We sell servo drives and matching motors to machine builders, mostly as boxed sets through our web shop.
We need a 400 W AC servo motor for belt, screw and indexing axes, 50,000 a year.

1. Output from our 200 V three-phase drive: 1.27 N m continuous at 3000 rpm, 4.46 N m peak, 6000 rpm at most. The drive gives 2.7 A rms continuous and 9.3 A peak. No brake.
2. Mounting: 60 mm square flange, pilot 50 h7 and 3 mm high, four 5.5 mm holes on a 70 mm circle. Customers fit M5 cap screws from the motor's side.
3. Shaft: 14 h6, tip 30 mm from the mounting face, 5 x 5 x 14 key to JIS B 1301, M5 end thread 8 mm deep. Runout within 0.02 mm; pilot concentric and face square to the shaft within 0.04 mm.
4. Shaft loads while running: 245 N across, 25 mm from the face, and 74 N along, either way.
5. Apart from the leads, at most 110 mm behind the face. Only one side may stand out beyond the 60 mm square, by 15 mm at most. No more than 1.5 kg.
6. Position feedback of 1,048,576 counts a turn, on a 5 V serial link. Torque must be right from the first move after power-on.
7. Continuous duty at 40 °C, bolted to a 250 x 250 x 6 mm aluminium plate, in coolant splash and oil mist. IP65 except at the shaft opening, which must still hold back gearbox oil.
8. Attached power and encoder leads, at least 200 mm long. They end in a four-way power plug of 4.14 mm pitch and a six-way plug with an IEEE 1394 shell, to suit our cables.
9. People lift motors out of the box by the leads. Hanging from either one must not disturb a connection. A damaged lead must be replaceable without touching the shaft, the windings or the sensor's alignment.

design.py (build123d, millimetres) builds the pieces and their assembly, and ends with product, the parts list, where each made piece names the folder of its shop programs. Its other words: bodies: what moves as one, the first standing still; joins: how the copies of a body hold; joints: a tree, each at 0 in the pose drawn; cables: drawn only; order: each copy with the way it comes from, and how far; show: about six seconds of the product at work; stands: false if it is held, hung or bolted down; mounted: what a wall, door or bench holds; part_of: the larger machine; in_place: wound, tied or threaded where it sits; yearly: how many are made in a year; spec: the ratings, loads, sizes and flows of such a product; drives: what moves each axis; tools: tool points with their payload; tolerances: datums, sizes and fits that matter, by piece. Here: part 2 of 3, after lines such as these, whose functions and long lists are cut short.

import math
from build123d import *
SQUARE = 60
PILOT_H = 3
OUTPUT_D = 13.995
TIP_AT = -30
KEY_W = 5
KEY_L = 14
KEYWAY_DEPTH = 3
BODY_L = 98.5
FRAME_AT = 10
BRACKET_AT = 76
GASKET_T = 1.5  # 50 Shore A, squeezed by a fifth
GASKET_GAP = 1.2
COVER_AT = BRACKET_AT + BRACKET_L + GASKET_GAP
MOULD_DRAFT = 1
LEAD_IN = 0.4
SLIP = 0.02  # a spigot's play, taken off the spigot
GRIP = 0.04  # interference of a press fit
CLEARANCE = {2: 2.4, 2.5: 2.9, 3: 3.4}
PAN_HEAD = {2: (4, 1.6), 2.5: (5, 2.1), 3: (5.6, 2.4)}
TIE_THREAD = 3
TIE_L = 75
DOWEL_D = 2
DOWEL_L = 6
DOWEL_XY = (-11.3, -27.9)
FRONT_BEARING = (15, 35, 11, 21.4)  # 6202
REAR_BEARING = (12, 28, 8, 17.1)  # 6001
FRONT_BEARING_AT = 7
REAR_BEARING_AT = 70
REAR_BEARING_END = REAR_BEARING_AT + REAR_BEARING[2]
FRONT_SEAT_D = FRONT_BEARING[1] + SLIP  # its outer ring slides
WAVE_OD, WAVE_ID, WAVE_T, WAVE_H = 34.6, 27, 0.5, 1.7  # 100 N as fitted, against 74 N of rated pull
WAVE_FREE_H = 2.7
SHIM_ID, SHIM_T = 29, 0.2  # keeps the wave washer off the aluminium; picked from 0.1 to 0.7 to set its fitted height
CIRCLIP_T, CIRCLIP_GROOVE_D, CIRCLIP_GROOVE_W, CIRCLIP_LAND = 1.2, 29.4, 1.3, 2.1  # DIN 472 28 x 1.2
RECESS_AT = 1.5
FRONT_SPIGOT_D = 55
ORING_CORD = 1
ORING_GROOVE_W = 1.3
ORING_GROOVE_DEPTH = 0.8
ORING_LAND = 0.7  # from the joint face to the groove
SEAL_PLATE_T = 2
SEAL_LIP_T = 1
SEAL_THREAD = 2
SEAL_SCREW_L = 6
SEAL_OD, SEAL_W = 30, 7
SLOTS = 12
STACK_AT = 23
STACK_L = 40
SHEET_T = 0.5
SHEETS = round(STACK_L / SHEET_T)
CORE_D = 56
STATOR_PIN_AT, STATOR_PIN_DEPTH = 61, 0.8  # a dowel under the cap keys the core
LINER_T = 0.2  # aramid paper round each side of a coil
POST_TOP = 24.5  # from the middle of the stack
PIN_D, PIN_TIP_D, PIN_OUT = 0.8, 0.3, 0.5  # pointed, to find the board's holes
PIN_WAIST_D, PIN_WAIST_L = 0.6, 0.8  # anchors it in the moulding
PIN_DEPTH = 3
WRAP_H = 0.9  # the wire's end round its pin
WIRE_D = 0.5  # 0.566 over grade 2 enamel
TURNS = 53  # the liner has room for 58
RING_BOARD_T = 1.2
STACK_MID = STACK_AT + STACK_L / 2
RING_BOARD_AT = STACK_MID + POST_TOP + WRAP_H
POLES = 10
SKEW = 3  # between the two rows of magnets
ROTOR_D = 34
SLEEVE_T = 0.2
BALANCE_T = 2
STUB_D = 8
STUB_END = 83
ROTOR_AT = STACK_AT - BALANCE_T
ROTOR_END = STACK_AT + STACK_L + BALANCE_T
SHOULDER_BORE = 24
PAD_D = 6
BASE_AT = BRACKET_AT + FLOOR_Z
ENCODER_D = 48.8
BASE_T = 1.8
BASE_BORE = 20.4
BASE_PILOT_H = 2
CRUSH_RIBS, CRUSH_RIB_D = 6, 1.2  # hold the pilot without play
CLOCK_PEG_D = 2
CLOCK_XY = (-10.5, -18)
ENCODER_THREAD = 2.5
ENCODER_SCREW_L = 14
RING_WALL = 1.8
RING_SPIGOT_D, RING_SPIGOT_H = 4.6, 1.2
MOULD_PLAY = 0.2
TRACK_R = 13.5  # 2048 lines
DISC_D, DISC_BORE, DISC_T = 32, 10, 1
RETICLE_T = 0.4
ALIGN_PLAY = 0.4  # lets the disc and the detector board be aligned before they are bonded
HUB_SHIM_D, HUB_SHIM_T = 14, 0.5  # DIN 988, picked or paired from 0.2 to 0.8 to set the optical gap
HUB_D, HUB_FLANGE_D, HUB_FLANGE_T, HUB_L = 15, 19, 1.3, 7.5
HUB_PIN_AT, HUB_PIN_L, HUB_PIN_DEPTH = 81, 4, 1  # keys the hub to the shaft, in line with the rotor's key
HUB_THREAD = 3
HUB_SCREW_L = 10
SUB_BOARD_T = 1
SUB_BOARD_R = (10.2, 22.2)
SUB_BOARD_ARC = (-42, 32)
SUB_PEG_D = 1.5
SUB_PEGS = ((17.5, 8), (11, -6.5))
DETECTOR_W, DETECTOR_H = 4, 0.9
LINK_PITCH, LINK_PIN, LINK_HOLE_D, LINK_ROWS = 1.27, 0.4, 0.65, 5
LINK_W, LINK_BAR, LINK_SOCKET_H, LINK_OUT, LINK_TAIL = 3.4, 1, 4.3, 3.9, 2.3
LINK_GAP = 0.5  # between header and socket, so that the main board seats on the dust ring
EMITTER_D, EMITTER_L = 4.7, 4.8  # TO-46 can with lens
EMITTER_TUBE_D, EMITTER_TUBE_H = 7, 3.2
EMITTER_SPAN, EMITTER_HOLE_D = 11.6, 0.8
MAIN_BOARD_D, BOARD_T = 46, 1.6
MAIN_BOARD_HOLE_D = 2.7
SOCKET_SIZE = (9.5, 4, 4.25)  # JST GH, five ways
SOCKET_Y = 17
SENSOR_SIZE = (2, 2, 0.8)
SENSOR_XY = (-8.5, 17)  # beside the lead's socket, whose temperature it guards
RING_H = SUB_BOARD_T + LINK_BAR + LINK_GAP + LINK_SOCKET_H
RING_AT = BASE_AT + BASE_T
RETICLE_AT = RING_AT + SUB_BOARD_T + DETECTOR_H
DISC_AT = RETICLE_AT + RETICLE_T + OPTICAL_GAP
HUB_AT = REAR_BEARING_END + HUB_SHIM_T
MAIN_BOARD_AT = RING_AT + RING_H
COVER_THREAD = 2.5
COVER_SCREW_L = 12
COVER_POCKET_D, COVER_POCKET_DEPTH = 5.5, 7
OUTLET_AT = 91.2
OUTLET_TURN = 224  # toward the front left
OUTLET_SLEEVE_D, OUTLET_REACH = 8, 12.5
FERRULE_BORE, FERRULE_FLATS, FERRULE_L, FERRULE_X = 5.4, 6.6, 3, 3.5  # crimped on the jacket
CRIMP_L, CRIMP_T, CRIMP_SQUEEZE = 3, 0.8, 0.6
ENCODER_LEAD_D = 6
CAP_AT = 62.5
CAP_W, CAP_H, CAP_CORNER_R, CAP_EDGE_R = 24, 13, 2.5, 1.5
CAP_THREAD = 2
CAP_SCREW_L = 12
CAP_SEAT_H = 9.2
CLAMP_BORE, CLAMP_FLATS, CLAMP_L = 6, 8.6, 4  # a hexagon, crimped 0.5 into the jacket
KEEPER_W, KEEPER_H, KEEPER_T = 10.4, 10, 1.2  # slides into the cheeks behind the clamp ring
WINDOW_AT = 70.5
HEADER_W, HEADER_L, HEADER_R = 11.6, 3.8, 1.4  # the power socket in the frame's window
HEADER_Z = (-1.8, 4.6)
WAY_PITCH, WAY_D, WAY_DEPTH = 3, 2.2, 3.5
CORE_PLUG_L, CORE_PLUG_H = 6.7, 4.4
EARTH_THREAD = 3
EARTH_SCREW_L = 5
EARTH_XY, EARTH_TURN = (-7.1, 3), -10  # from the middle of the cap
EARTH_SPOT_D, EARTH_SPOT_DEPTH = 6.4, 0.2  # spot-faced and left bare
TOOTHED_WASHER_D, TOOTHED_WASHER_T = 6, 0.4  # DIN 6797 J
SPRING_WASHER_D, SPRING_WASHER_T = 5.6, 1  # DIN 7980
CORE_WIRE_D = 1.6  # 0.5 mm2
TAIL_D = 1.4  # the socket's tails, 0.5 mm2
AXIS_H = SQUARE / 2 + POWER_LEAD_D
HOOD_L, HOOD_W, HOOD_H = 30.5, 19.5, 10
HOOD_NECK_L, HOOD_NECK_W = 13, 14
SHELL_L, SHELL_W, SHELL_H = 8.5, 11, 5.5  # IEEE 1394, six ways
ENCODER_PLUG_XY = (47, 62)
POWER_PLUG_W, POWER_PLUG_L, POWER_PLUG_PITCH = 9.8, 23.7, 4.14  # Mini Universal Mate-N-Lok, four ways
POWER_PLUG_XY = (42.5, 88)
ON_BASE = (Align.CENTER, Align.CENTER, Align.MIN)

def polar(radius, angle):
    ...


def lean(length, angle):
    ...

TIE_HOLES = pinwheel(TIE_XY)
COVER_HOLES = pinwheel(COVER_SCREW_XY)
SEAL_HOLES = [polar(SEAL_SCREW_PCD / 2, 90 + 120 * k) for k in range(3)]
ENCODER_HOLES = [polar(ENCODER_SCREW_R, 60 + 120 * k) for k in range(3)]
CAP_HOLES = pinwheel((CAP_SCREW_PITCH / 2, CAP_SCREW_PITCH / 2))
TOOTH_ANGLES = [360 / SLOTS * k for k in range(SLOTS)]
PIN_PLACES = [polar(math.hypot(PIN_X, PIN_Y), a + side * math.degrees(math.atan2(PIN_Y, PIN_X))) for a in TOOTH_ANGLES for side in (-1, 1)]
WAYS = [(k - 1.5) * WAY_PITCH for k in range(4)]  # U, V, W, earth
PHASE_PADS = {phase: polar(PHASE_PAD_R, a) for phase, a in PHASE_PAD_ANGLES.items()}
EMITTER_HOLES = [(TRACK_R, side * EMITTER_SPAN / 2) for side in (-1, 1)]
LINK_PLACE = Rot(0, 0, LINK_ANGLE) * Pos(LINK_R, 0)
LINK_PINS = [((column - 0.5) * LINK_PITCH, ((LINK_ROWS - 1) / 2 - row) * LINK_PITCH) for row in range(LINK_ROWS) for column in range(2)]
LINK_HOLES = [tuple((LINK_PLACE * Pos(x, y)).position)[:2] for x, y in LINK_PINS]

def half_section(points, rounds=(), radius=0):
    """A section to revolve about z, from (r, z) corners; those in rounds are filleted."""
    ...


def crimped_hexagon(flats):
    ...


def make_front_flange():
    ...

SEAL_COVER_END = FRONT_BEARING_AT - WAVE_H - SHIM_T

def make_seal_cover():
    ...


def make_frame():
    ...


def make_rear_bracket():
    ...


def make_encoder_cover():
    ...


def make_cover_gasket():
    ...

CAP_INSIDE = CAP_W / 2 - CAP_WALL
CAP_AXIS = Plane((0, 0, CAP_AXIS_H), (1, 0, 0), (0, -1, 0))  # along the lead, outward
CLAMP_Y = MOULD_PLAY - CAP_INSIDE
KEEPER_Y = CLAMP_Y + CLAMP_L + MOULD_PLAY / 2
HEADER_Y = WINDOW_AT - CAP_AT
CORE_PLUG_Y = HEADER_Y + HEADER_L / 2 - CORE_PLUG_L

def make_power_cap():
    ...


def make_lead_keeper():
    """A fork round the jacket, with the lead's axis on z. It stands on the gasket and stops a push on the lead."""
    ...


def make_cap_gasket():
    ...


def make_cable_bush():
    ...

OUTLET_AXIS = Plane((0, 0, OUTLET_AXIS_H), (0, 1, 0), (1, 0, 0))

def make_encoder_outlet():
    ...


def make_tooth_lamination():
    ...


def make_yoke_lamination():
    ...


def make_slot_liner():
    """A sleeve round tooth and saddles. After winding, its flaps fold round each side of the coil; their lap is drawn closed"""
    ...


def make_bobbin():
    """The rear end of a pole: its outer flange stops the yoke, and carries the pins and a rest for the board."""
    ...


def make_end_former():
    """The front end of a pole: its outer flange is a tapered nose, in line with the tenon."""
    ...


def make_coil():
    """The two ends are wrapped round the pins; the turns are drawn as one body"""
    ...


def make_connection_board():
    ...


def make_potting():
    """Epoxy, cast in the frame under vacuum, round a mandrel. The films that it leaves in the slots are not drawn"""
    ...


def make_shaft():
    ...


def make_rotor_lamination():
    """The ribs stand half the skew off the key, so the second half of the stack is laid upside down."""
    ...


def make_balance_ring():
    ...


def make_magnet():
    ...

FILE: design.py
def tube(outside, bore, length):
    with BuildPart() as ring:
        with BuildSketch():
            Circle(outside / 2)
            Circle(bore / 2, mode=Mode.SUBTRACT)
        extrude(amount=length)
    return ring.part


def make_rotor_sleeve():
    return tube(ROTOR_D, ROTOR_D - 2 * SLEEVE_T, ROTOR_END - ROTOR_AT)


# Encoder

DISC_Z = DISC_AT - HUB_AT
HUB_BORE_L = STUB_END - HUB_AT + LEAD_IN
HUB_FRONT = [(HUB_D / 2 - LEAD_IN, 0), (HUB_D / 2, LEAD_IN), (HUB_D / 2, DISC_Z - HUB_FLANGE_T), (HUB_FLANGE_D / 2, DISC_Z - HUB_FLANGE_T)]
HUB_SPIGOT_R = (DISC_BORE - ALIGN_PLAY) / 2
HUB_REAR = [(HUB_SPIGOT_R - LEAD_IN, HUB_L), (HUB_SPIGOT_R, HUB_L - LEAD_IN), (HUB_SPIGOT_R, DISC_Z), (HUB_FLANGE_D / 2, DISC_Z)]
HUB_BORE = [(STUB_D / 2 + LEAD_IN, 0), (STUB_D / 2, LEAD_IN), (STUB_D / 2, HUB_BORE_L), (CLEARANCE[HUB_THREAD] / 2, HUB_BORE_L)]


def make_encoder_hub():
    with BuildPart() as hub:
        revolve(half_section([*HUB_FRONT, *HUB_REAR[::-1], (CLEARANCE[HUB_THREAD] / 2, HUB_L), *HUB_BORE[::-1]]), Axis.Z)
        with BuildSketch(Plane.YZ):
            with Locations((0, HUB_PIN_AT - HUB_AT)):
                Circle(DOWEL_D / 2)
        extrude(amount=HUB_D, mode=Mode.SUBTRACT)
    return hub.part


def make_encoder_base():
    with BuildPart() as base:
        Cylinder(ENCODER_D / 2, BASE_T, align=ON_BASE)
        with BuildSketch():
            Circle((SHOULDER_BORE - MOULD_PLAY) / 2)
            with Locations(CLOCK_XY):
                Circle(CLOCK_PEG_D / 2)
        extrude(amount=-BASE_PILOT_H)
        chamfer(base.edges().group_by(Axis.Z)[0], 3 * LEAD_IN / 4)
        rib = CRUSH_RIB_D / 2
        with PolarLocations(SHOULDER_BORE / 2 + GRIP - rib, CRUSH_RIBS):
            add(revolve(half_section([(0, 0), (rib, 0), (rib, rib - BASE_PILOT_H), (0, -BASE_PILOT_H)]), Axis.Z, mode=Mode.PRIVATE))
        with BuildSketch(Plane.XY.offset(BASE_T)):
            with Locations(SUB_PEGS):
                Circle(SUB_PEG_D / 2)
        extrude(amount=SUB_BOARD_T)
        with BuildSketch():
            with Locations(ENCODER_HOLES):
                Circle((RING_SPIGOT_D + MOULD_PLAY) / 2)
            with Locations(LINK_PLACE):  # clears the link's soldered pins
                RectangleRounded(3 * LINK_PITCH, (LINK_ROWS + 1) * LINK_PITCH, LINK_PITCH / 2)
        extrude(amount=BASE_T, mode=Mode.SUBTRACT)
        Cylinder(BASE_BORE / 2, 2 * (BASE_T + BASE_PILOT_H), mode=Mode.SUBTRACT)
    return base.part


def make_dust_ring():
    outside, inside, rim = ENCODER_D / 2, ENCODER_D / 2 - RING_WALL, MAIN_BOARD_D / 2 + MOULD_PLAY
    with BuildPart() as ring:
        revolve(half_section([(inside, 0), (outside, 0), (outside - lean(RING_H + BOARD_T, MOULD_DRAFT), RING_H + BOARD_T), (rim, RING_H + BOARD_T),
                              (rim, RING_H), (inside - lean(RING_H, MOULD_DRAFT), RING_H)]), Axis.Z)
        with BuildSketch(Plane.XY.offset(RING_H)):  # the emitter's holder reaches over the disc
            with Locations((TRACK_R, 0)):
                Circle(EMITTER_TUBE_D / 2)
                Rectangle(inside - TRACK_R + LEAD_IN, EMITTER_TUBE_D, align=(Align.MIN, Align.CENTER))
        extrude(amount=-RING_WALL)
        with Locations((TRACK_R, 0, RING_H)):
            Cone(EMITTER_TUBE_D / 2, EMITTER_TUBE_D / 2 - lean(EMITTER_TUBE_H, MOULD_DRAFT), EMITTER_TUBE_H, align=ON_BASE)
        with Locations((TRACK_R, 0, RING_H - RING_WALL)):
            Cone((EMITTER_D + MOULD_PLAY) / 2, (EMITTER_D + MOULD_PLAY) / 2 + lean(RING_WALL + EMITTER_TUBE_H, MOULD_DRAFT), RING_WALL + EMITTER_TUBE_H, align=ON_BASE, mode=Mode.SUBTRACT)
        with Locations(ENCODER_HOLES):
            Cone(PAD_D / 2, PAD_D / 2 + lean(RING_H, MOULD_DRAFT), RING_H, align=ON_BASE)
        with Locations([(x, y, -RING_SPIGOT_H) for x, y in ENCODER_HOLES]):
            Cylinder(RING_SPIGOT_D / 2, RING_SPIGOT_H, align=ON_BASE)
            Cone(CLEARANCE[ENCODER_THREAD] / 2, MAIN_BOARD_HOLE_D / 2, RING_H + RING_SPIGOT_H, align=ON_BASE, mode=Mode.SUBTRACT)
    return ring.part


def make_detector_board():
    (inner, outer), (start, end) = SUB_BOARD_R, SUB_BOARD_ARC
    with BuildPart() as board:
        with BuildSketch():
            with BuildLine():
                edges = [CenterArc((0, 0), r, start, end - start) for r in (inner, outer)]
                Line(edges[0] @ 0, edges[1] @ 0)
                Line(edges[0] @ 1, edges[1] @ 1)
            make_face()
            with Locations(SUB_PEGS):
                Circle((SUB_PEG_D + ALIGN_PLAY) / 2, mode=Mode.SUBTRACT)
            with Locations(LINK_HOLES):
                Circle(LINK_HOLE_D / 2, mode=Mode.SUBTRACT)
        extrude(amount=SUB_BOARD_T)
    return board.part


def make_main_board():
    with BuildPart() as board:
        with BuildSketch():
            Circle(MAIN_BOARD_D / 2)
            for places, d in (([(TRACK_R, 0)], EMITTER_TUBE_D + MOULD_PLAY), (ENCODER_HOLES, MAIN_BOARD_HOLE_D), (LINK_HOLES, LINK_HOLE_D), (EMITTER_HOLES, EMITTER_HOLE_D)):
                with Locations(places):
                    Circle(d / 2, mode=Mode.SUBTRACT)
        extrude(amount=BOARD_T)
    return board.part


# Bought parts

def make_code_disc():
    return tube(DISC_D, DISC_BORE, DISC_T)


def make_detector():
    with BuildPart() as chip:
        Box(DETECTOR_W, DETECTOR_W, DETECTOR_H, align=ON_BASE)
    return chip.part


def make_reticle():
    with BuildPart() as reticle:
        Box(DETECTOR_W, DETECTOR_W, RETICLE_T, align=ON_BASE)
    return reticle.part


def make_emitter():
    """z = 0 is the flange's face; the lens looks along -z, and the leads bend over into the board."""
    flange_t, lead_d, lead_up, lead_down = 0.3, 0.45, 1.4, EMITTER_TUBE_H + 0.3
    with BuildPart() as emitter:
        Cylinder(EMITTER_D / 2, EMITTER_L, align=(Align.CENTER, Align.CENTER, Align.MAX))
        fillet(emitter.edges().group_by(Axis.Z)[0], EMITTER_D / 3)
        Cylinder(EMITTER_D / 2 + LEAD_IN, flange_t, align=ON_BASE)
        for side in (-1, 1):
            near, far = side * LINK_PITCH, side * EMITTER_SPAN / 2
            with BuildLine():
                FilletPolyline((0, near, 0), (0, near, lead_up), (0, far, lead_up), (0, far, -lead_down), radius=0.8)
            with BuildSketch(Pos(0, near)):
                Circle(lead_d / 2)
            sweep()
    return emitter.part


LINK_WAYS = [(x - LINK_PITCH / 2, y) for x, y in LINK_PINS]  # header and socket have their front row on x = 0, and their board on z = 0


def make_link_pins():
    with BuildPart() as pins:
        with Locations([(x, y, -LINK_TAIL) for x, y in LINK_WAYS]):
            Box(LINK_PIN, LINK_PIN, LINK_TAIL + LINK_BAR + LINK_OUT, align=ON_BASE)
    return pins.part


def make_link_bar():
    with BuildPart() as bar:
        with BuildSketch():
            with Locations((-LINK_PITCH / 2, 0)):
                Rectangle(LINK_W, LINK_ROWS * LINK_PITCH)
                with GridLocations(LINK_W, LINK_PITCH, 2, LINK_ROWS - 1):  # where the strip snaps
                    Rectangle(LINK_PITCH / 4, LINK_PITCH / 4, rotation=45, mode=Mode.SUBTRACT)
            with Locations(LINK_WAYS):
                Rectangle(LINK_PIN, LINK_PIN, mode=Mode.SUBTRACT)
        extrude(amount=LINK_BAR)
    return bar.part


LINK_SLOT = 0.6


def make_link_socket():
    with BuildPart() as strip:
        with Locations((-LINK_PITCH / 2, 0)):
            Box(LINK_W, LINK_ROWS * LINK_PITCH, LINK_SOCKET_H, align=ON_BASE)
        for side, depth, taper in ((LINK_SLOT, LINK_SOCKET_H, 0), (1.5 * LINK_SLOT, 0.3 * LINK_SLOT, 45)):
            with BuildSketch(Plane.XY.offset(LINK_SOCKET_H)):
                with Locations(LINK_WAYS):
                    Rectangle(side, side)
            extrude(amount=-depth, taper=taper, mode=Mode.SUBTRACT)
    return strip.part


def make_link_contacts():
    """Each is a fork that grips its pin."""
    with BuildPart() as contacts:
        with Locations(LINK_WAYS):
            Box(0.25, LINK_PIN, LINK_TAIL, align=(Align.CENTER, Align.CENTER, Align.MAX))
            Box(LINK_SLOT, LINK_PIN, LINK_SOCKET_H - LINK_SLOT, align=ON_BASE)
        with Locations([(x, y, LINK_PIN) for x, y in LINK_WAYS]):
            Box(LINK_PIN - SLIP, LINK_PIN, LINK_SOCKET_H, align=ON_BASE, mode=Mode.SUBTRACT)
    return contacts.part


def power_ways(d):
    """The earth's way is square, so that the plug goes in one way only."""
    with BuildSketch() as ways:
        with Locations([(x, HEADER_Y) for x in WAYS[:3]]):
            Circle(d / 2)
        with Locations((WAYS[3], HEADER_Y)):
            RectangleRounded(0.9 * d, 0.9 * d, d / 4)
    return ways.sketch


def make_power_socket():
    """It stands in the frame's window. Three tails leave it downward, and the earth's tail to the front."""
    low, top = HEADER_Z
    with BuildPart() as socket:
        with BuildSketch(Plane.XY.offset(low)):
            with Locations((0, HEADER_Y)):
                RectangleRounded(HEADER_W, HEADER_L, HEADER_R)
        extrude(amount=top - low)
        chamfer(socket.edges().group_by(Axis.Z)[0], MOULD_PLAY)
        with Locations((0, CAP_INSIDE - MOULD_PLAY / 4, 0)):  # a shoulder that seats on the frame
            Box(HEADER_W / 2, HEADER_L + HEADER_R, GASKET_GAP, align=(Align.CENTER, Align.MAX, Align.MIN))
        with BuildSketch(Plane.XY.offset(top)):
            add(power_ways(WAY_D))
        extrude(amount=-WAY_DEPTH, mode=Mode.SUBTRACT)
        with Locations([(x, HEADER_Y, low) for x in WAYS[:3]]):
            Cylinder(TAIL_D / 2, TAIL_D, align=ON_BASE, mode=Mode.SUBTRACT)
        with BuildSketch(Plane.XZ.offset(HEADER_L / 2 - HEADER_Y)):
            with Locations((WAYS[3], EARTH_TAIL_Z)):
                Circle(TAIL_D / 2)
        extrude(amount=-TAIL_D / 2, mode=Mode.SUBTRACT)
    return socket.part


def make_core_plug():
    """The lead's four cores are crimped into its front."""
    with BuildPart() as plug:
        with BuildSketch(Plane.XY.offset(HEADER_Z[1])) as body:
            with Locations((0, CORE_PLUG_Y)):
                Rectangle(HEADER_W, CORE_PLUG_L, align=(Align.CENTER, Align.MIN))
            fillet(body.vertices().group_by(Axis.Y)[-1], HEADER_R)
        extrude(amount=CORE_PLUG_H)
        with BuildSketch(Plane.XY.offset(HEADER_Z[1])):
            add(power_ways(WAY_D))
        extrude(amount=LEAD_IN - WAY_DEPTH)
        chamfer(plug.edges().group_by(Axis.Z)[0], LEAD_IN)
        with BuildSketch(Plane.XZ.offset(-CORE_PLUG_Y)):
            with Locations([(x, HEADER_Z[1] + CORE_PLUG_H / 2) for x in WAYS]):
                Circle(CORE_WIRE_D / 2)
        extrude(amount=-CORE_PLUG_L / 2, mode=Mode.SUBTRACT)
    return plug.part


def make_toothed_washer():
    with BuildPart() as washer:
        with BuildSketch():
            Circle(TOOTHED_WASHER_D / 2)
            Circle(EARTH_THREAD / 2 + 0.1, mode=Mode.SUBTRACT)
            with PolarLocations(EARTH_THREAD / 2, 6):
                Rectangle(TOOTHED_WASHER_D / 4, TOOTHED_WASHER_D / 8, mode=Mode.SUBTRACT)
        extrude(amount=TOOTHED_WASHER_T)
    return washer.part


def make_spring_washer():
    with BuildPart() as washer:
        add(tube(SPRING_WASHER_D, SPRING_WASHER_D - 2 * SPRING_WASHER_T, SPRING_WASHER_T))
        with Locations(Location((SPRING_WASHER_D / 2, 0, SPRING_WASHER_T / 2), (30, 0, 0))):
            Box(SPRING_WASHER_D / 2, 0.22, 4 * SPRING_WASHER_T, mode=Mode.SUBTRACT)
    return washer.part


def make_temperature_sensor():
    with BuildPart() as chip:
        Box(*SENSOR_SIZE, align=ON_BASE)
    return chip.part


def make_lead_socket():
    width, depth, height = SOCKET_SIZE
    with BuildPart() as socket:
        Box(width, depth, height, align=ON_BASE)
        with Locations((0, 0.6, height / 2)):
            Box(width - 2, depth, height - 1.25, mode=Mode.SUBTRACT)
        with Locations((0, 0.6, height - 0.7)):  # keyway
            Box(2, depth, 0.7, align=ON_BASE, mode=Mode.SUBTRACT)
    return socket.part


LEAD_PLUG_L = 5.7


def make_lead_plug():
    width, depth, height = SOCKET_SIZE
    with BuildPart() as plug:
        with Locations((0, 0.6 - depth / 2, height / 2)):
            Box(width - 2, LEAD_PLUG_L, height - 1.25, align=(Align.CENTER, Align.MIN, Align.CENTER))
            Box(2, LEAD_PLUG_L, height / 2, align=(Align.CENTER, Align.MIN, Align.MIN))  # key and latch
    return plug.part


def make_terminal_pin():
    r, waist, low, top = PIN_D / 2, PIN_WAIST_D / 2, (PIN_DEPTH - PIN_WAIST_L) / 2, PIN_DEPTH + WRAP_H + RING_BOARD_T + PIN_OUT
    with BuildPart() as pin:
        revolve(half_section([(0, 0), (r, 0), (r, low), (waist, low), (waist, low + PIN_WAIST_L), (r, low + PIN_WAIST_L), (r, top - PIN_OUT),
                              (PIN_TIP_D / 2, top), (0, top)]), Axis.Z)
    return pin.part


def race(size):
    """Radius of the balls' circle, and of a ball."""
    bore, outside, _, _ = size
    return (bore + outside) / 4, 0.15 * (outside - bore)


def make_inner_ring(size):
    bore, _, width, shoulder = size
    circle, ball = race(size)
    with BuildPart() as ring:
        add(tube(shoulder, bore, width))
        with Locations((0, 0, width / 2)):
            Torus(circle, ball + SLIP, mode=Mode.SUBTRACT)
    return ring.part


def make_outer_ring(size):
    """With its seals; the caged balls are drawn as one ring"""
    _, outside, width, shoulder = size
    circle, ball = race(size)
    seal, land, r, edge, sheet = shoulder / 2 + 0.25, circle + 0.6 * ball, outside / 2, 0.3, 0.9
    with BuildPart() as ring:
        revolve(half_section([(seal, edge), (land, edge), (land, 0), (r - edge, 0), (r, edge), (r, width - edge), (r - edge, width), (land, width),
                              (land, width - edge), (seal, width - edge), (seal, width - sheet), (land, width - sheet), (land, sheet), (seal, sheet)]), Axis.Z)
        with Locations((0, 0, width / 2)):
            Torus(circle, ball)
    return ring.part


def make_oil_seal():
    """The air side lies on z = 0; the lips are drawn as they sit on the shaft."""
    r, h, w = FRONT_BEARING[0] / 2, (SEAL_OD - FRONT_BEARING[0]) / 2, SEAL_W
    case = [(0.93, 0), (1, 0.1), (1, 0.9), (0.93, 1), (0.76, 1), (0.72, 0.95), (0.72, 0.28)]
    lip = [(0.3, 0.28), (0.25, 0.42), (0.3, 0.56), (0.3, 0.76), (0.36, 0.8), (0.36, 0.88), (0.3, 0.95), (0.23, 0.95), (0, 0.72), (0.205, 0.28), (0.22, 0)]
    dust_lip = [(0.25, 0.02), (0.25, 0.2), (0, 0.1), (0, 0.04)]
    with BuildPart() as seal:
        revolve(half_section([*[(r + a * h, b * w) for a, b in case], *[(r + a * w, b * w) for a, b in lip]]), Axis.Z)
        revolve(half_section([(r + a * w, b * w) for a, b in dust_lip]), Axis.Z)
        with Locations((0, 0, 0.66 * w)):
            Torus(r + 0.34 * w, 0.07 * w)  # garter spring
    return seal.part


def make_wave_washer():
    wave, turns = (WAVE_H - WAVE_T) / 2, range(0, 360, 10)
    rims = [Edge.make_spline([(*polar(d / 2, a), wave + wave * math.cos(math.radians(3 * a))) for a in turns], periodic=True) for d in (WAVE_ID, WAVE_OD)]
    with BuildPart() as washer:
        extrude(Face.make_surface_from_curves(*rims), amount=WAVE_T, dir=(0, 0, 1))
    return washer.part


def make_circlip():
    outer, lug, back, hole, gap = CIRCLIP_GROOVE_D / 2, 4.8, 2.9, 2, 5.4
    reach, across = outer - lug + hole, gap / 2 + hole
    turn = math.asin(across / reach)
    with BuildPart() as ring:
        with BuildSketch() as flat:
            Circle(outer + back)
            with Locations((0, -0.2 * back)):
                Circle(outer - 0.8 * back, mode=Mode.SUBTRACT)
            with Locations(Rot(0, 0, math.degrees(turn)) * Pos(-gap / 4, -outer)):
                Rectangle(2 * hole + gap / 2, 2 * lug)
            mirror(about=Plane.YZ)
            Circle(outer, mode=Mode.INTERSECT)
            Rectangle(gap, 2 * outer, align=(Align.CENTER, Align.MAX), mode=Mode.SUBTRACT)
            fillet(flat.vertices(), 0.2 * back)
            with Locations([(side * across, -reach * math.cos(turn)) for side in (-1, 1)]):
                Circle(hole / 2, mode=Mode.SUBTRACT)
        extrude(amount=CIRCLIP_T)
    return ring.part


def make_o_ring(bore):
    with BuildPart() as ring:
        Torus((bore - ORING_GROOVE_DEPTH) / 2, ORING_CORD / 2)
    return ring.part


def make_key():
    """Its underside lies on x = 0 and its square end on z = 0."""
    with BuildPart() as key:
        with BuildSketch(Plane.YZ):
            SlotOverall(2 * KEY_L, KEY_W, rotation=90)
            split(bisect_by=Plane.XZ, keep=Keep.BOTTOM)
        extrude(amount=KEY_W)
        chamfer(key.edges().group_by(Axis.X)[0] + key.edges().group_by(Axis.X)[-1], 0.3)
    return key.part


def make_dowel(length):
    with BuildPart() as dowel:
        Cylinder(DOWEL_D / 2, length, align=ON_BASE)
        chamfer(dowel.edges().filter_by(GeomType.CIRCLE), DOWEL_D / 10)
    return dowel.part


def make_pan_screw(d, length):
    head, height = PAN_HEAD[d]
    with BuildPart() as screw:
        Cylinder(head / 2, height, align=ON_BASE)
        fillet(screw.edges().group_by(Axis.Z)[-1], 0.55 * height)
        Cylinder(d / 2, length, align=(Align.CENTER, Align.CENTER, Align.MAX))
        chamfer(screw.edges().group_by(Axis.Z)[0], 0.12 * d)
        with BuildSketch(Plane.XY.offset(height)):
            Rectangle(d, d / 4)
            Rectangle(d / 4, d)
        extrude(amount=-0.6 * height, mode=Mode.SUBTRACT)
    return screw.part


def make_tie_screw():
    head, height, key = 5.5, 3, 2.5
    with BuildPart() as screw:
        Cylinder(head / 2, height, align=ON_BASE)
        chamfer(screw.edges().group_by(Axis.Z)[-1], 0.25)
        Cylinder(TIE_THREAD / 2, TIE_L, align=(Align.CENTER, Align.CENTER, Align.MAX))
        chamfer(screw.edges().group_by(Axis.Z)[0], 0.12 * TIE_THREAD)
        with BuildSketch(Plane.XY.offset(height)):
            RegularPolygon(key / 2, 6, major_radius=False)
        extrude(amount=-0.55 * height, mode=Mode.SUBTRACT)
    return screw.part


LUG_D, LUG_T, LUG_L, LUG_BARREL_D, LUG_BARREL_L = 5.5, 0.6, 7, 3, 3.8
LUG_Z = TOOTHED_WASHER_T - EARTH_SPOT_DEPTH
EARTH_TAIL_Z = LUG_Z + LUG_BARREL_D / 2


def make_earth_lug():
    barrel = Plane((LUG_L, 0, LUG_BARREL_D / 2), (0, 1, 0), (1, 0, 0))
    with BuildPart() as lug:
        with BuildSketch():
            Circle(LUG_D / 2)
            Rectangle(LUG_L - LUG_BARREL_L / 2, 0.8 * LUG_BARREL_D, align=(Align.MIN, Align.CENTER))
            Circle(EARTH_THREAD / 2 + 0.1, mode=Mode.SUBTRACT)
        extrude(amount=LUG_T)
        with BuildSketch(barrel):
            Circle(LUG_BARREL_D / 2)
            Circle(TAIL_D / 2, mode=Mode.SUBTRACT)
        extrude(amount=-LUG_BARREL_L)
    return lug.part


def make_crimp_ring():
    bore = OUTLET_SLEEVE_D - CRIMP_SQUEEZE
    with BuildPart() as ring:
        add(tube(bore + 2 * CRIMP_T, bore, CRIMP_L))
        fillet(ring.edges().filter_by(GeomType.CIRCLE).group_by(SortBy.RADIUS)[-1], CRIMP_T / 8)
    return ring.part


def make_ferrule(bore, flats, length):
    """A brass sleeve, as the crimping die leaves it on the jacket."""
    with BuildPart() as ferrule:
        extrude(crimped_hexagon(flats), length)
        Cylinder(bore / 2, length, align=ON_BASE, mode=Mode.SUBTRACT)
    return ferrule.part


def shell_outline(x, inset):
    """The keyed outline of an IEEE 1394 plug, across its axis."""
    w, h, bevel = SHELL_W / 2 - inset, SHELL_H / 2 - inset, 1.5
    with BuildSketch(Plane.YZ.offset(x)) as outline:
        Polygon((-w, -h), (w - bevel, -h), (w, bevel - h), (w, h - bevel), (w - bevel, h), (-w, h), align=None)
    return outline.sketch


def make_plug_hood():
    """The encoder plug lies along x; the lead enters at x = 0."""
    flare = HOOD_NECK_L + 4
    with BuildPart() as hood:
        with BuildSketch():
            with BuildLine():
                Polyline((0, 0), (0, HOOD_NECK_W / 2 - 1), (HOOD_NECK_L, HOOD_NECK_W / 2), (flare, HOOD_W / 2), (HOOD_L, HOOD_W / 2), (HOOD_L, 0))
                mirror(about=Plane.XZ)
            make_face()
        extrude(amount=HOOD_H / 2, both=True)
        chamfer(hood.edges().group_by(Axis.Z)[0] + hood.edges().group_by(Axis.Z)[-1], 0.8)
        for side in (-1, 1):
            with Locations((flare + 1, side * (HOOD_W / 2 - 0.6), 0)):  # release lever and latch
                Box(flare - 6, 1.2, HOOD_H / 2, align=(Align.MAX, Align.CENTER, Align.CENTER))
            with Locations((HOOD_L, side * (HOOD_W / 2 - 1), 0)):
                Box(5.5, 2, HOOD_H / 2, align=(Align.MIN, Align.CENTER, Align.CENTER))
            with Locations((flare + 5, 0, side * HOOD_H / 2)):  # grip
                with GridLocations(1.6, 0, 5, 1):
                    Box(0.7, HOOD_W - 5, 0.6, mode=Mode.SUBTRACT)
        with BuildSketch(Plane.YZ):
            Circle(ENCODER_LEAD_D / 2)
        extrude(amount=HOOD_NECK_L / 2, mode=Mode.SUBTRACT)
    return hood.part

def make_plug_shell():
    with BuildPart() as shell:
        extrude(shell_outline(HOOD_L, 0), SHELL_L)
        with Locations([(HOOD_L + SHELL_L, side * SHELL_W / 4, 0) for side in (-1, 1)]):  # tabs that hold the insert
            Box(4, 1.2, SHELL_H)
        extrude(shell_outline(HOOD_L, 0.4), 2 * SHELL_L, mode=Mode.SUBTRACT)
        with Locations((HOOD_L + SHELL_L / 2, 0, 0)):  # detent
            Box(1.2, 2.5, SHELL_H, mode=Mode.SUBTRACT)
    return shell.part


def make_plug_insert():
    with BuildPart() as insert:
        extrude(shell_outline(HOOD_L, 0.4), SHELL_L + 2.5)
        with Locations((HOOD_L + SHELL_L, -0.5, 0)):
            Box(10, 6.5, 1.8, mode=Mode.SUBTRACT)
    return insert.part


POWER_WAYS = [(x * POWER_PLUG_PITCH / 2, z * POWER_PLUG_PITCH / 2) for x, z in ((1, 1), (-1, 1), (1, -1), (-1, -1))]  # U, V, W, earth


def make_power_plug():
    """It lies along y; the cores enter at y = 0."""
    body = 0.55 * POWER_PLUG_L
    with BuildPart() as plug:
        with BuildSketch(Plane.XZ):
            RectangleRounded(POWER_PLUG_W, POWER_PLUG_W, 0.8)
        extrude(amount=-body)
        with BuildSketch(Plane.XZ.offset(-body)):
            with Locations(POWER_WAYS):
                RectangleRounded(3.6, 3.6, 0.9)
        extrude(amount=body - POWER_PLUG_L)
        with BuildSketch(Plane.YZ):  # latch
            top = POWER_PLUG_W / 2
            Polygon((3, top + 1.5), (body - 4, top + 1.2), (body - 4, top), (body - 2, top), (body - 2, top + 1.2), (body + 5, top + 1.2), (body + 5, top + 0.2),
                    (body + 7, top + 1.6), (body + 7, top + 2.3), (3, top + 2.6), align=None)
        extrude(amount=1.8, both=True)
        for y, depth, d in ((0, 5, CORE_WIRE_D), (POWER_PLUG_L, -8, 2.4)):
            with BuildSketch(Plane.XZ.offset(-y)):
                with Locations(POWER_WAYS):
                    Circle(d / 2)
            extrude(amount=-depth, mode=Mode.SUBTRACT)
    return plug.part


# Places in the product

MOTOR = Plane((0, 0, AXIS_H), (-1, 0, 0), (0, 1, 0)).location
FLIP = Rot(180, 0, 0)
CAP = Pos(0, CAP_AT, AXIS_H + SQUARE / 2)
OUTLET = Pos(0, OUTLET_AT, AXIS_H + SQUARE / 2 - lean(OUTLET_AT - COVER_AT, MOULD_DRAFT)) * Rot(0, 0, OUTLET_TURN)
ENCODER_PLUG = Pos(*ENCODER_PLUG_XY, HOOD_H / 2)
POWER_PLUG = Pos(*POWER_PLUG_XY, POWER_PLUG_W / 2)
MAGNET_ANGLES = [(row, 360 / POLES * k + (0.5 - row) * SKEW) for row in range(2) for k in range(POLES)]


def at(station, xy=(0, 0), turn=0):
    return MOTOR * Pos(*xy, station) * Rot(0, 0, turn)


EARTH_LUG = CAP * Pos(*EARTH_XY, LUG_Z) * Rot(0, 0, EARTH_TURN)
SOCKET = at(MAIN_BOARD_AT + BOARD_T, (0, SOCKET_Y), 180)
DOWELS = [*[at(joint - DOWEL_L / 2, DOWEL_XY) for joint in (FRAME_AT, BRACKET_AT)], at(STATOR_PIN_AT, (0, CORE_D / 2 - STATOR_PIN_DEPTH)) * Rot(-90, 0, 0)]
LINK_HEADER = at(RING_AT + SUB_BOARD_T) * LINK_PLACE * Pos(LINK_PITCH / 2, 0)
LINK_SOCKET = LINK_HEADER * Pos(0, 0, LINK_BAR + LINK_GAP + LINK_SOCKET_H) * FLIP

if __name__ == "__main__":
    tooth, yoke, rotor_sheet = make_tooth_lamination(), make_yoke_lamination(), make_rotor_lamination()
    bobbin, former, liner, coil, pin = make_bobbin(), make_end_former(), make_slot_liner(), make_coil(), make_terminal_pin()
    magnet, balance_ring, dowel, tie_screw = make_magnet(), make_balance_ring(), make_dowel(DOWEL_L), make_tie_screw()
    seal_screw, cap_screw = make_pan_screw(SEAL_THREAD, SEAL_SCREW_L), make_pan_screw(CAP_THREAD, CAP_SCREW_L)
    cover_screw, encoder_screw = make_pan_screw(COVER_THREAD, COVER_SCREW_L), make_pan_screw(ENCODER_THREAD, ENCODER_SCREW_L)
    sheets = [STACK_AT + k * SHEET_T for k in range(SHEETS)]
    groove = ORING_LAND + ORING_GROOVE_W / 2
    assembly = Compound(children=[
        at(FRAME_AT) * make_frame(),  # Frame-1
        at(0) * make_front_flange(),  # Front flange-1
        at(0) * make_seal_cover(),  # Seal cover-1
        at(SEAL_LIP_T - PILOT_H + SEAL_W) * FLIP * make_oil_seal(),  # Oil seal-1
        *[at(RECESS_AT - SEAL_PLATE_T, xy) * FLIP * seal_screw for xy in SEAL_HOLES],  # Seal cover screw
        at(RECESS_AT + groove) * make_o_ring(FRONT_SEAT_D),  # Seal cover O-ring-1
        at(SEAL_COVER_END) * tube(WAVE_OD, SHIM_ID, SHIM_T),  # Shim-1
        at(SEAL_COVER_END + SHIM_T) * make_wave_washer(),  # Wave washer-1
        at(FRONT_BEARING_AT) * make_outer_ring(FRONT_BEARING),  # Front bearing outer ring-1
        at(FRONT_BEARING_AT) * make_inner_ring(FRONT_BEARING),  # Front bearing inner ring-1
        at(FRAME_AT + groove) * make_o_ring(FRONT_SPIGOT_D),  # Front O-ring-1
        at(BRACKET_AT - groove) * make_o_ring(CORE_D),  # Rear O-ring-1
        *[place * dowel for place in DOWELS],  # Dowel
        *[at(z) * tooth for z in sheets],  # Tooth lamination
        *[at(z) * yoke for z in sheets],  # Yoke lamination
        *[at(STACK_MID, turn=a) * bobbin for a in TOOTH_ANGLES],  # Bobbin
        *[at(STACK_MID, turn=a) * FLIP * former for a in TOOTH_ANGLES],  # End former
        *[at(STACK_MID, turn=a) * liner for a in TOOTH_ANGLES],  # Slot liner
        *[at(STACK_MID, turn=a) * coil for a in TOOTH_ANGLES],  # Stator coil
        *[at(STACK_MID + POST_TOP - PIN_DEPTH, xy) * pin for xy in PIN_PLACES],  # Terminal pin
        at(RING_BOARD_AT) * make_connection_board(),  # Connection board-1
        CAP * make_power_socket(),  # Power socket-1
        at(0) * make_potting(),  # Potting-1
        at(0) * make_shaft(),  # Shaft-1
        at(TIP_AT, (OUTPUT_D / 2 - KEYWAY_DEPTH, 0)) * make_key(),  # Key-1
        *[(at(z) if z < STACK_MID else at(z + SHEET_T) * FLIP) * rotor_sheet for z in sheets],  # Rotor lamination
        *[at(z) * balance_ring for z in (ROTOR_AT, ROTOR_END - BALANCE_T)],  # Balance ring
        *[at(STACK_AT + row * STACK_L / 2, turn=a) * magnet for row, a in MAGNET_ANGLES],  # Rotor magnet
        at(ROTOR_AT) * make_rotor_sleeve(),  # Rotor sleeve-1
        at(BRACKET_AT) * make_rear_bracket(),  # Rear bracket-1
        at(REAR_BEARING_AT) * make_outer_ring(REAR_BEARING),  # Rear bearing outer ring-1
        at(REAR_BEARING_AT) * make_inner_ring(REAR_BEARING),  # Rear bearing inner ring-1
        at(REAR_BEARING_AT - CIRCLIP_T) * make_circlip(),  # Circlip-1
        *[at(BASE_AT, xy) * tie_screw for xy in TIE_HOLES],  # Tie screw
        EARTH_LUG * Pos(0, 0, -TOOTHED_WASHER_T) * make_toothed_washer(),  # Earth contact washer-1
        EARTH_LUG * make_earth_lug(),  # Earth lug-1
        EARTH_LUG * Pos(0, 0, LUG_T) * make_spring_washer(),  # Earth washer-1
        EARTH_LUG * Pos(0, 0, LUG_T + SPRING_WASHER_T) * make_pan_screw(EARTH_THREAD, EARTH_SCREW_L),  # Earth screw-1
        at(BASE_AT) * make_encoder_base(),  # Encoder base-1
        at(RING_AT) * make_detector_board(),  # Detector board-1
        at(RING_AT + SUB_BOARD_T, (TRACK_R, 0)) * make_detector(),  # Photodetector-1
        at(RETICLE_AT, (TRACK_R, 0)) * make_reticle(),  # Reticle-1
        LINK_HEADER * make_link_bar(),  # Link header-1
        LINK_HEADER * make_link_pins(),  # Link header pins-1
        LINK_SOCKET * make_link_socket(),  # Link socket-1
        LINK_SOCKET * make_link_contacts(),  # Link socket contacts-1
        at(REAR_BEARING_END) * tube(HUB_SHIM_D, STUB_D, HUB_SHIM_T),  # Hub shim-1
        at(HUB_AT) * make_encoder_hub(),  # Encoder hub-1
        at(HUB_PIN_AT, (STUB_D / 2 - HUB_PIN_DEPTH, 0)) * Rot(0, 90, 0) * make_dowel(HUB_PIN_L),  # Hub pin-1
        at(DISC_AT) * make_code_disc(),  # Code disc-1
        at(HUB_AT + HUB_L) * make_pan_screw(HUB_THREAD, HUB_SCREW_L),  # Hub screw-1
        at(RING_AT) * make_dust_ring(),  # Dust ring-1
        at(MAIN_BOARD_AT) * make_main_board(),  # Main board-1
        at(MAIN_BOARD_AT + EMITTER_TUBE_H, (TRACK_R, 0)) * make_emitter(),  # Emitter-1
        at(MAIN_BOARD_AT + BOARD_T, SENSOR_XY) * make_temperature_sensor(),  # Temperature sensor-1
        SOCKET * make_lead_socket(),  # Lead socket-1
        SOCKET * make_lead_plug(),  # Lead plug-1
        *[at(MAIN_BOARD_AT + BOARD_T, xy) * encoder_screw for xy in ENCODER_HOLES],  # Encoder screw
        at(COVER_AT - (GASKET_T + GASKET_GAP) / 2) * make_cover_gasket(),  # Cover gasket-1
        at(COVER_AT) * make_encoder_cover(),  # Encoder cover-1
        *[at(BODY_L - COVER_POCKET_DEPTH, xy) * cover_screw for xy in COVER_HOLES],  # Cover screw
        OUTLET * make_encoder_outlet(),  # Encoder outlet-1
        OUTLET * OUTLET_AXIS.offset(OUTLET_REACH - CRIMP_L - 1).location * make_crimp_ring(),  # Outlet clamp ring-1
        OUTLET * OUTLET_AXIS.offset(FERRULE_X).location * make_ferrule(FERRULE_BORE, FERRULE_FLATS, FERRULE_L),  # Lead ferrule-1
        CAP * Pos(0, 0, (GASKET_GAP - GASKET_T) / 2) * make_cap_gasket(),  # Cap gasket-1
        CAP * make_power_cap(),  # Power cap-1
        *[CAP * Pos(*xy, CAP_SEAT_H) * cap_screw for xy in CAP_HOLES],  # Cap screw
        CAP * CAP_AXIS.offset(CAP_W / 2).location * make_cable_bush(),  # Cable bush-1
        CAP * CAP_AXIS.offset(-CLAMP_Y - CLAMP_L).location * make_ferrule(CLAMP_BORE, CLAMP_FLATS, CLAMP_L),  # Cable clamp ring-1
        CAP * CAP_AXIS.offset(-KEEPER_Y - KEEPER_T).location * make_lead_keeper(),  # Lead keeper-1
        CAP * make_core_plug(),  # Core plug-1
        POWER_PLUG * make_power_plug(),  # Power plug-1
        ENCODER_PLUG * make_plug_hood(),  # Encoder plug-1
        ENCODER_PLUG * make_plug_shell(),  # Encoder plug shell-1
        ENCODER_PLUG * make_plug_insert(),  # Encoder plug insert-1
    ])


# The product

FRONT, REAR, UP, DOWN = [0, -1, 0], [0, 1, 0], [0, 0, 1], [0, 0, -1]


def copies(name, count):
    return [f"{name}-{k + 1}" for k in range(count)]


def point(place, *xyz):
    return [round(v, 2) for v in (place * Pos(*xyz)).position]


def way(place, *xyz):
    return [round(v, 3) for v in ((place * Pos(*xyz)).position - place.position).normalized()]


def via(place, xyz, heading):
    return ["stator", point(place, *xyz), way(place, *heading)]


def laid(points, place=Location(), aside=0):
    """Points of a free run of lead, each heading from the one before it toward the one after; a wire of a ribbon lies aside of them."""
    headings = [Vector(after) - Vector(before) for before, after in zip(points, points[2:])]
    return [via(place, Vector(p) + Vector(-h.Y, h.X).normalized() * aside, h) for p, h in zip(points[1:], headings)]


def put(names, side, travel):
    return {"put": [names] if isinstance(names, str) else names, "from": side, "travel": travel}


def stacked(names):
    return [{"put": names[:1]}, *[put(name, REAR, 5) for name in names[1:]]]


def bonded(names):
    return [[a, b, "glue"] for a, b in zip(names, names[1:])]


def made(folder, material, finish):
    return {"folder": folder, "material": material, "finish": finish}


def bought(name, material, finish, grams, **more):
    return {"bought": name, "material": material, "finish": finish, "grams": grams, **more}


TEETH, YOKES, ROTOR_SHEETS = (copies(f"{kind} lamination", SHEETS) for kind in ("Tooth", "Yoke", "Rotor"))
BOBBINS, COILS, PINS, MAGNETS = copies("Bobbin", SLOTS), copies("Stator coil", SLOTS), copies("Terminal pin", 2 * SLOTS), copies("Rotor magnet", 2 * POLES)
FORMERS, LINERS = copies("End former", SLOTS), copies("Slot liner", SLOTS)
FRONT_RINGS = ["Front bearing inner ring-1", "Front bearing outer ring-1"]
REAR_RINGS = ["Rear bearing inner ring-1", "Rear bearing outer ring-1"]
LOCKED_SCREWS = [("Tie screw", 4, "Front flange-1"), ("Seal cover screw", 3, "Front flange-1"), ("Cap screw", 4, "Frame-1"),
                 ("Cover screw", 4, "Rear bracket-1"), ("Encoder screw", 3, "Rear bracket-1"), ("Hub screw", 1, "Shaft-1"), ("Earth screw", 1, "Frame-1")]
LINK_HEADER_NAME, LINK_SOCKET_NAME = "pin header 2x5, 1.27 mm pitch, straight", "socket strip with fork contacts, 2x5, 1.27 mm pitch, 4.3 mm high"
ENCODER_PLUG_NAME = "encoder plug, IEEE 1394 six-way, Molex 55100-0670"

POWER_RUN = [(0, 46, 73.6), (0.5, 34, 74.5), (-2.5, 16, 77), (-10, -2, 78), (-21, -18, 74), (-35, -28, 65), (-49, -27.5, 53), (-58.5, -16, 41),
             (-61, 2, 28), (-57, 23, 14), (-46, 43, 5), (-25, 58, 3.5), (0, 67, 3.5), (22, 73, 3.5)]
ENCODER_RUN = [(-9, 82.5, 72), (-18, 71, 72), (-23.5, 51, 72), (-28, 26, 70), (-33.5, 3, 64), (-41.5, -12, 52), (-47.5, -14, 36.5), (-50, -1, 22),
               (-48, 18, 11), (-38, 37, 4), (-15, 51, 3), (15, 58.5, 3), (35, 61, 4), (47, 62, 5)]
POWER_TAIL = Pos(*POWER_RUN[-1]) * Rot(0, 0, -75)  # the jacket's end under the body, y along the lead
POWER_JACKET_END, JACKET_END = 4.5, 3  # inside the cap and the outlet, from their middles
CORE_OFFSET = 0.6 * CORE_WIRE_D  # from the lead's middle
CORE_LAY = [(-1, -1), (-1, 1), (1, 1), (1, -1)]  # U, V, W, earth
CORE_COLOURS = ["red", "white", "blue", "green"]  # the lead's cores have XLPE for 125 C, the socket's tails ETFE for 150 C
SIGNAL_COLOURS = ["red", "black", "light blue", "white", "green"]  # ETFE
# Three tails lie straight on the connection board and are soldered to its lands; the earth's stays under the cap
TAILS = [[via(CAP, (x, HEADER_Y, HEADER_Z[0] + TAIL_D / 2), DOWN), via(MOTOR, (*pad, WINDOW_AT), (pad[0] + x, pad[1] - CORE_D / 2, 0))]
         for x, pad in zip(WAYS, PHASE_PADS.values())]
TAILS.append([via(CAP, (WAYS[3], HEADER_Y - HEADER_L / 2 + TAIL_D / 4, EARTH_TAIL_Z), FRONT),
              *[via(EARTH_LUG, (x, 0, LUG_BARREL_D / 2), (-1, 0, 0)) for x in (LUG_L, LUG_L - LUG_BARREL_L / 2)]])
# The signal wires lie in a loop over the main board, so that the cover lifts far enough to reach their plug
SIGNAL_LOOP = [(0, 25, 95.6), (0, 19, 95.6), (-0.5, 13.5, 95.6), (-5, 6.5, 95.4), (-7.5, -1, 95.1), (-1, -7.5, 94.7), (5.5, -1, 94.2), (1.5, 7, 93.3), (0, 13, 92.8)]

product = {
    "name": "AC servo motor, 400 W, 60 mm flange",
    "yearly": 50000,
    "part_of": "machine axis with a 200 V servo drive",
    "stands": False,
    "mounted": ["Front flange-1"],
    "pieces": {
        "Frame": made("frame", "aluminium 6063-T6", "black paint"),
        "Front flange": made("front_flange", "aluminium A380", "bright aluminium"),
        "Seal cover": made("seal_cover", "aluminium 6061-T6", "bright aluminium"),
        "Rear bracket": made("rear_bracket", "aluminium A380", "black paint"),
        "Encoder cover": made("encoder_cover", "PBT-GF30 V0", "black plastic"),
        "Cover gasket": made("cover_gasket", "rubber HNBR", "black rubber"),
        "Encoder outlet": made("encoder_outlet", "rubber HNBR", "black rubber"),
        "Power cap": made("power_cap", "PBT-GF30 V0", "black plastic"),
        "Lead keeper": made("lead_keeper", "PBT-GF30 V0", "black plastic"),
        "Cap gasket": made("cap_gasket", "rubber HNBR", "black rubber"),
        "Cable bush": made("cable_bush", "rubber HNBR", "black rubber"),
        "Tooth lamination": made("tooth_lamination", "electrical steel M400-50A", "grey steel"),
        "Yoke lamination": made("yoke_lamination", "electrical steel M400-50A", "grey steel"),
        "Bobbin": made("bobbin", "PPS-GF40", "#c8b890 plastic"),
        "End former": made("end_former", "PPS-GF40", "#c8b890 plastic"),
        "Connection board": made("connection_board", "FR4", "green plastic"),
        "Shaft": made("shaft", "steel C45", "bright steel"),
        "Rotor lamination": made("rotor_lamination", "electrical steel M400-50A", "grey steel"),
        "Balance ring": made("balance_ring", "brass C260", "brass"),
        "Rotor sleeve": made("rotor_sleeve", "stainless steel 304", "stainless steel"),
        "Encoder hub": made("encoder_hub", "brass C360", "brass"),
        "Encoder base": made("encoder_base", "PPS-GF40", "dark grey plastic"),
        "Dust ring": made("dust_ring", "PPS-GF40", "dark grey plastic"),
        "Detector board": made("detector_board", "FR4", "green plastic"),
        "Main board": made("main_board", "FR4", "green plastic"),
        "Stator coil": bought(f"enamelled copper magnet wire {WIRE_D} mm, grade 2, class H, {TURNS} turns, 2.7 A", "copper", "copper", 9.6),
        "Slot liner": bought(f"aramid slot insulation paper {LINER_T} mm, class H, from the roll", "aramid paper", "#efe3c0 plastic", 0.3),
        "Potting": bought("epoxy potting resin, mineral-filled, class F, 1 W/m K", "epoxy", "#3a3632 plastic", 25),
        "Terminal pin": bought("tinned brass terminal pin 0.8 x 5.6, pointed, waisted for moulding in", "brass", "tin", 0.022),
        "Rotor magnet": bought("neodymium arc magnet N48SH, crowned, 8.9 x 3 x 20", "neodymium", "nickel", 3.5),
        "Front bearing inner ring": {"bought": "BEARING 6202"},
        "Front bearing outer ring": {"bought": "BEARING 6202"},
        "Rear bearing inner ring": {"bought": "BEARING 6001"},  # with C3 clearance, since both rings sit tight
        "Rear bearing outer ring": {"bought": "BEARING 6001"},
        "Oil seal": bought("rotary shaft seal 15 x 30 x 7, type AS, fkm", "rubber FKM", "black rubber", 8.2),
        "Wave washer": bought(f"wave spring washer for bearing 6202, {WAVE_OD} x {WAVE_ID} x {WAVE_T}, 100 N, {WAVE_FREE_H} mm free", "spring steel", "bright steel", 1.44, flexible=True),
        "Circlip": bought("bore circlip DIN 472 28 x 1.2, groove 29.4 x 1.3", "spring steel", "blackened spring steel", 1.777),
        "Shim": bought("shim ring for bearing 6202, 34.6 x 29 x 0.2", "spring steel", "bright steel", 0.44),
        "Hub shim": bought("shim ring 8 x 14 x 0.5, steel, DIN 988", "steel", "bright steel", 0.41),
        "Seal cover O-ring": {"bought": "ORING 33x1"},  # all three O-rings in HNBR, to 150 C
        "Front O-ring": {"bought": "ORING 53x1"},
        "Rear O-ring": {"bought": "ORING 54x1"},
        "Dowel": {"bought": f"ISO2338 {DOWEL_D}x{DOWEL_L}"},
        "Hub pin": {"bought": f"ISO2338 {DOWEL_D}x{HUB_PIN_L}"},
        "Key": bought("parallel key 5 x 5 x 14, one round end, steel C45", "steel C45", "bright steel", 2.6),
        "Tie screw": {"bought": f"ISO4762 M{TIE_THREAD}x{TIE_L}"},
        "Seal cover screw": {"bought": f"ISO7045 M{SEAL_THREAD}x{SEAL_SCREW_L}"},
        "Cap screw": {"bought": f"ISO7045 M{CAP_THREAD}x{CAP_SCREW_L}", "finish": "blackened steel"},
        "Cover screw": {"bought": f"ISO7045 M{COVER_THREAD}x{COVER_SCREW_L}"},
        "Encoder screw": {"bought": f"ISO7045 M{ENCODER_THREAD}x{ENCODER_SCREW_L}"},
        "Hub screw": {"bought": f"ISO7045 M{HUB_THREAD}x{HUB_SCREW_L}"},
        "Earth screw": {"bought": f"ISO7045 M{EARTH_THREAD}x{EARTH_SCREW_L}"},
        "Earth washer": bought("spring lock washer M3, DIN 7980, square section, 3.1 x 5.6 x 1", "zinc steel", "zinc steel", 0.102),
        "Earth contact washer": bought("toothed lock washer M3, DIN 6797 J, 3.2 x 6 x 0.4", "zinc steel", "zinc steel", 0.05),
        "Earth lug": bought("bare ring terminal 0.5 mm2, M3", "copper, tinned", "tin", 0.3),
        "Code disc": bought("encoder code disc, chrome on glass, 32 x 10 x 1, 2048 lines, index, sine and cosine tracks with five periods a turn", "glass", "clear", 1.8),
        "Reticle": bought("encoder reticle for the code disc, chrome on glass, 4 x 4 x 0.4", "glass", "clear", 0.016),
        "Photodetector": bought("photodiode array chip for the code disc, sine and cosine of lines and of five periods a turn, index, clear QFN-16, 3.3 V, to 125 C", "epoxy", "#30204a plastic", 0.05),
        "Emitter": bought("infrared emitter 850 nm, TO-46 with collimating lens, 20 mA, to 125 C", "steel", "gold", 0.3),
        "Temperature sensor": bought("digital temperature sensor, WSON-6, 2 x 2 x 0.8, 3.3 V, to 150 C", "epoxy", "black plastic", 0.006),
        "Link header": bought(LINK_HEADER_NAME, "pa6 or pbt, glass-filled", "black plastic", 0.026),
        "Link header pins": bought(LINK_HEADER_NAME, "brass, gold flash", "gold", 0.098),
        "Link socket": bought(LINK_SOCKET_NAME, "pbt, glass-filled", "black plastic", 0.074),
        "Link socket contacts": bought(LINK_SOCKET_NAME, "phosphor bronze, gold flash", "gold", 0.054),
        "Lead socket": bought("board socket JST GH SM05B-GHS-TB, five ways, to 105 C", "PA9T, glass-filled", "#f0ead8 plastic", 0.2),
        "Lead plug": bought("crimp plug JST GHR-05V-S, five ways, keyed, to 105 C", "PBT", "white plastic", 0.1),
        "Outlet clamp ring": bought("crimp clamp ring 7.4 x 3", "steel", "blackened steel", 0.5),
        "Lead ferrule": bought("crimp ferrule for a 6 mm lead, hexagon 6.6 x 3, strain relief", "brass", "brass", 0.36),
        "Cable clamp ring": bought("crimp ferrule for a 7 mm lead, hexagon 8.6 x 4, strain relief", "brass", "brass", 1.1),
        "Power socket": bought("panel socket with wire tails, four ways at 3 mm, keyed, earth first, 250 V 10 A, for potting", "PPS-GF40", "black plastic", 0.9),
        "Core plug": bought("right-angle crimp plug, four ways at 3 mm, keyed, 250 V 10 A", "PPS-GF40", "black plastic", 0.8),
        "Power plug": bought("power plug, Mini Universal Mate-N-Lok 172167-1, four ways, 600 V 9.5 A", "PA6", "#f2ece0 plastic", 3),
        "Encoder plug": bought(ENCODER_PLUG_NAME, "PBT", "#a9b0b8 plastic", 9),
        "Encoder plug shell": bought(ENCODER_PLUG_NAME, "steel", "nickel", 0.9),
        "Encoder plug insert": bought(ENCODER_PLUG_NAME, "PBT", "black plastic", 0.7),
    },
    "bodies": {
        "stator": ["Frame-1"],
        "rotor": ["Shaft-1", "Key-1", *ROTOR_SHEETS, *copies("Balance ring", 2), *MAGNETS, "Rotor sleeve-1", FRONT_RINGS[0], REAR_RINGS[0],
                  "Hub shim-1", "Encoder hub-1", "Hub pin-1", "Code disc-1", "Hub screw-1"],
    },
    "joins": [
        *bonded(TEETH), *bonded(YOKES), *bonded(ROTOR_SHEETS),  # bonding varnish on the strip
        *[[tooth, yoke, "glue"] for tooth, yoke in zip(TEETH, YOKES)],  # the potting fills the glue lines round the tenons
        *[[yoke, "Frame-1", "press"] for yoke in YOKES],  # shrunk in
        ["Dowel-3", "Frame-1", "press"],
        *[[coil, liner, "linked"] for coil, liner in zip(COILS, LINERS)],
        *[[potted, "Potting-1", "glue"] for potted in (*COILS, *LINERS, *BOBBINS, *FORMERS, TEETH[0], TEETH[-1], YOKES[0], YOKES[-1], "Connection board-1",
                                                       "Power socket-1", "Frame-1")],
        ["Core plug-1", "Power socket-1", "press"],  # plugged
        *[[BOBBINS[k // 2], pin, "overmould"] for k, pin in enumerate(PINS)],
        *[[pin, COILS[k // 2], "solder"] for k, pin in enumerate(PINS)],
        *[[pin, "Connection board-1", "solder"] for pin in PINS],
        *[[sheet, "Shaft-1", "glue"] for sheet in ROTOR_SHEETS],  # retaining compound beside the key
        *[[ring, "Shaft-1", "press"] for ring in copies("Balance ring", 2)],
        *[[magnet, "Rotor sleeve-1", "glue"] for magnet in MAGNETS],  # the same epoxy bed bonds them to the core's sheets
        *[["Rotor sleeve-1", ring, "glue"] for ring in copies("Balance ring", 2)],
        [FRONT_RINGS[0], "Shaft-1", "press"], [REAR_RINGS[0], "Shaft-1", "press"], ["Key-1", "Shaft-1", "press"], ["Circlip-1", "Rear bracket-1", "snap"],
        ["Oil seal-1", "Seal cover-1", "press"], ["Dowel-1", "Front flange-1", "press"], ["Dowel-2", "Rear bracket-1", "press"],
        [REAR_RINGS[1], "Rear bracket-1", "press"],  # shrunk in, with the bracket at 110 C
        [REAR_RINGS[1], "Rear bracket-1", "glue"],  # retaining compound for tight fits, so that it can't creep or shift in the warm aluminium
        *[[screw, seat, "glue"] for name, count, seat in LOCKED_SCREWS for screw in copies(name, count)],  # medium thread lock, which also seals the cap's holes
        ["Hub pin-1", "Encoder hub-1", "press"], ["Reticle-1", "Photodetector-1", "glue"],
        ["Code disc-1", "Encoder hub-1", "glue"], ["Detector board-1", "Encoder base-1", "glue"],  # cured once they are aligned
        ["Photodetector-1", "Detector board-1", "solder"], ["Link header pins-1", "Detector board-1", "solder"], ["Link socket contacts-1", "Main board-1", "solder"],
        ["Emitter-1", "Main board-1", "solder"], ["Lead socket-1", "Main board-1", "solder"], ["Temperature sensor-1", "Main board-1", "solder"],
        ["Lead plug-1", "Lead socket-1", "press"],  # plugged and latched
        ["Encoder outlet-1", "Encoder cover-1", "snap"], ["Encoder outlet-1", "Encoder cover-1", "glue"],  # waterproof adhesive under its foot
        ["Lead ferrule-1", "Encoder outlet-1", "glue"],  # and the jacket with it, over the whole sleeve
        ["Outlet clamp ring-1", "Encoder outlet-1", "crimp"], ["Cable bush-1", "Power cap-1", "press"],
        ["Cable bush-1", "Power cap-1", "glue"],  # and to the jacket
    ],
    "joints": [{"name": "shaft", "type": "hinge", "on": "stator", "moves": "rotor", "at": point(MOTOR, 0, 0, FRONT_BEARING_AT), "axis": FRONT}],
    # Twelve coils drive twenty magnets; one of each is named
    "drives": [{"joint": "shaft", "by": [COILS[0], MAGNETS[0]], "rated": 1.27, "peak": 4.46, "speed": 36000, "brake": False}],
    "tools": [{"on": "Shaft-1", "at": point(MOTOR, 0, 0, -25), "payload_kg": 25}],
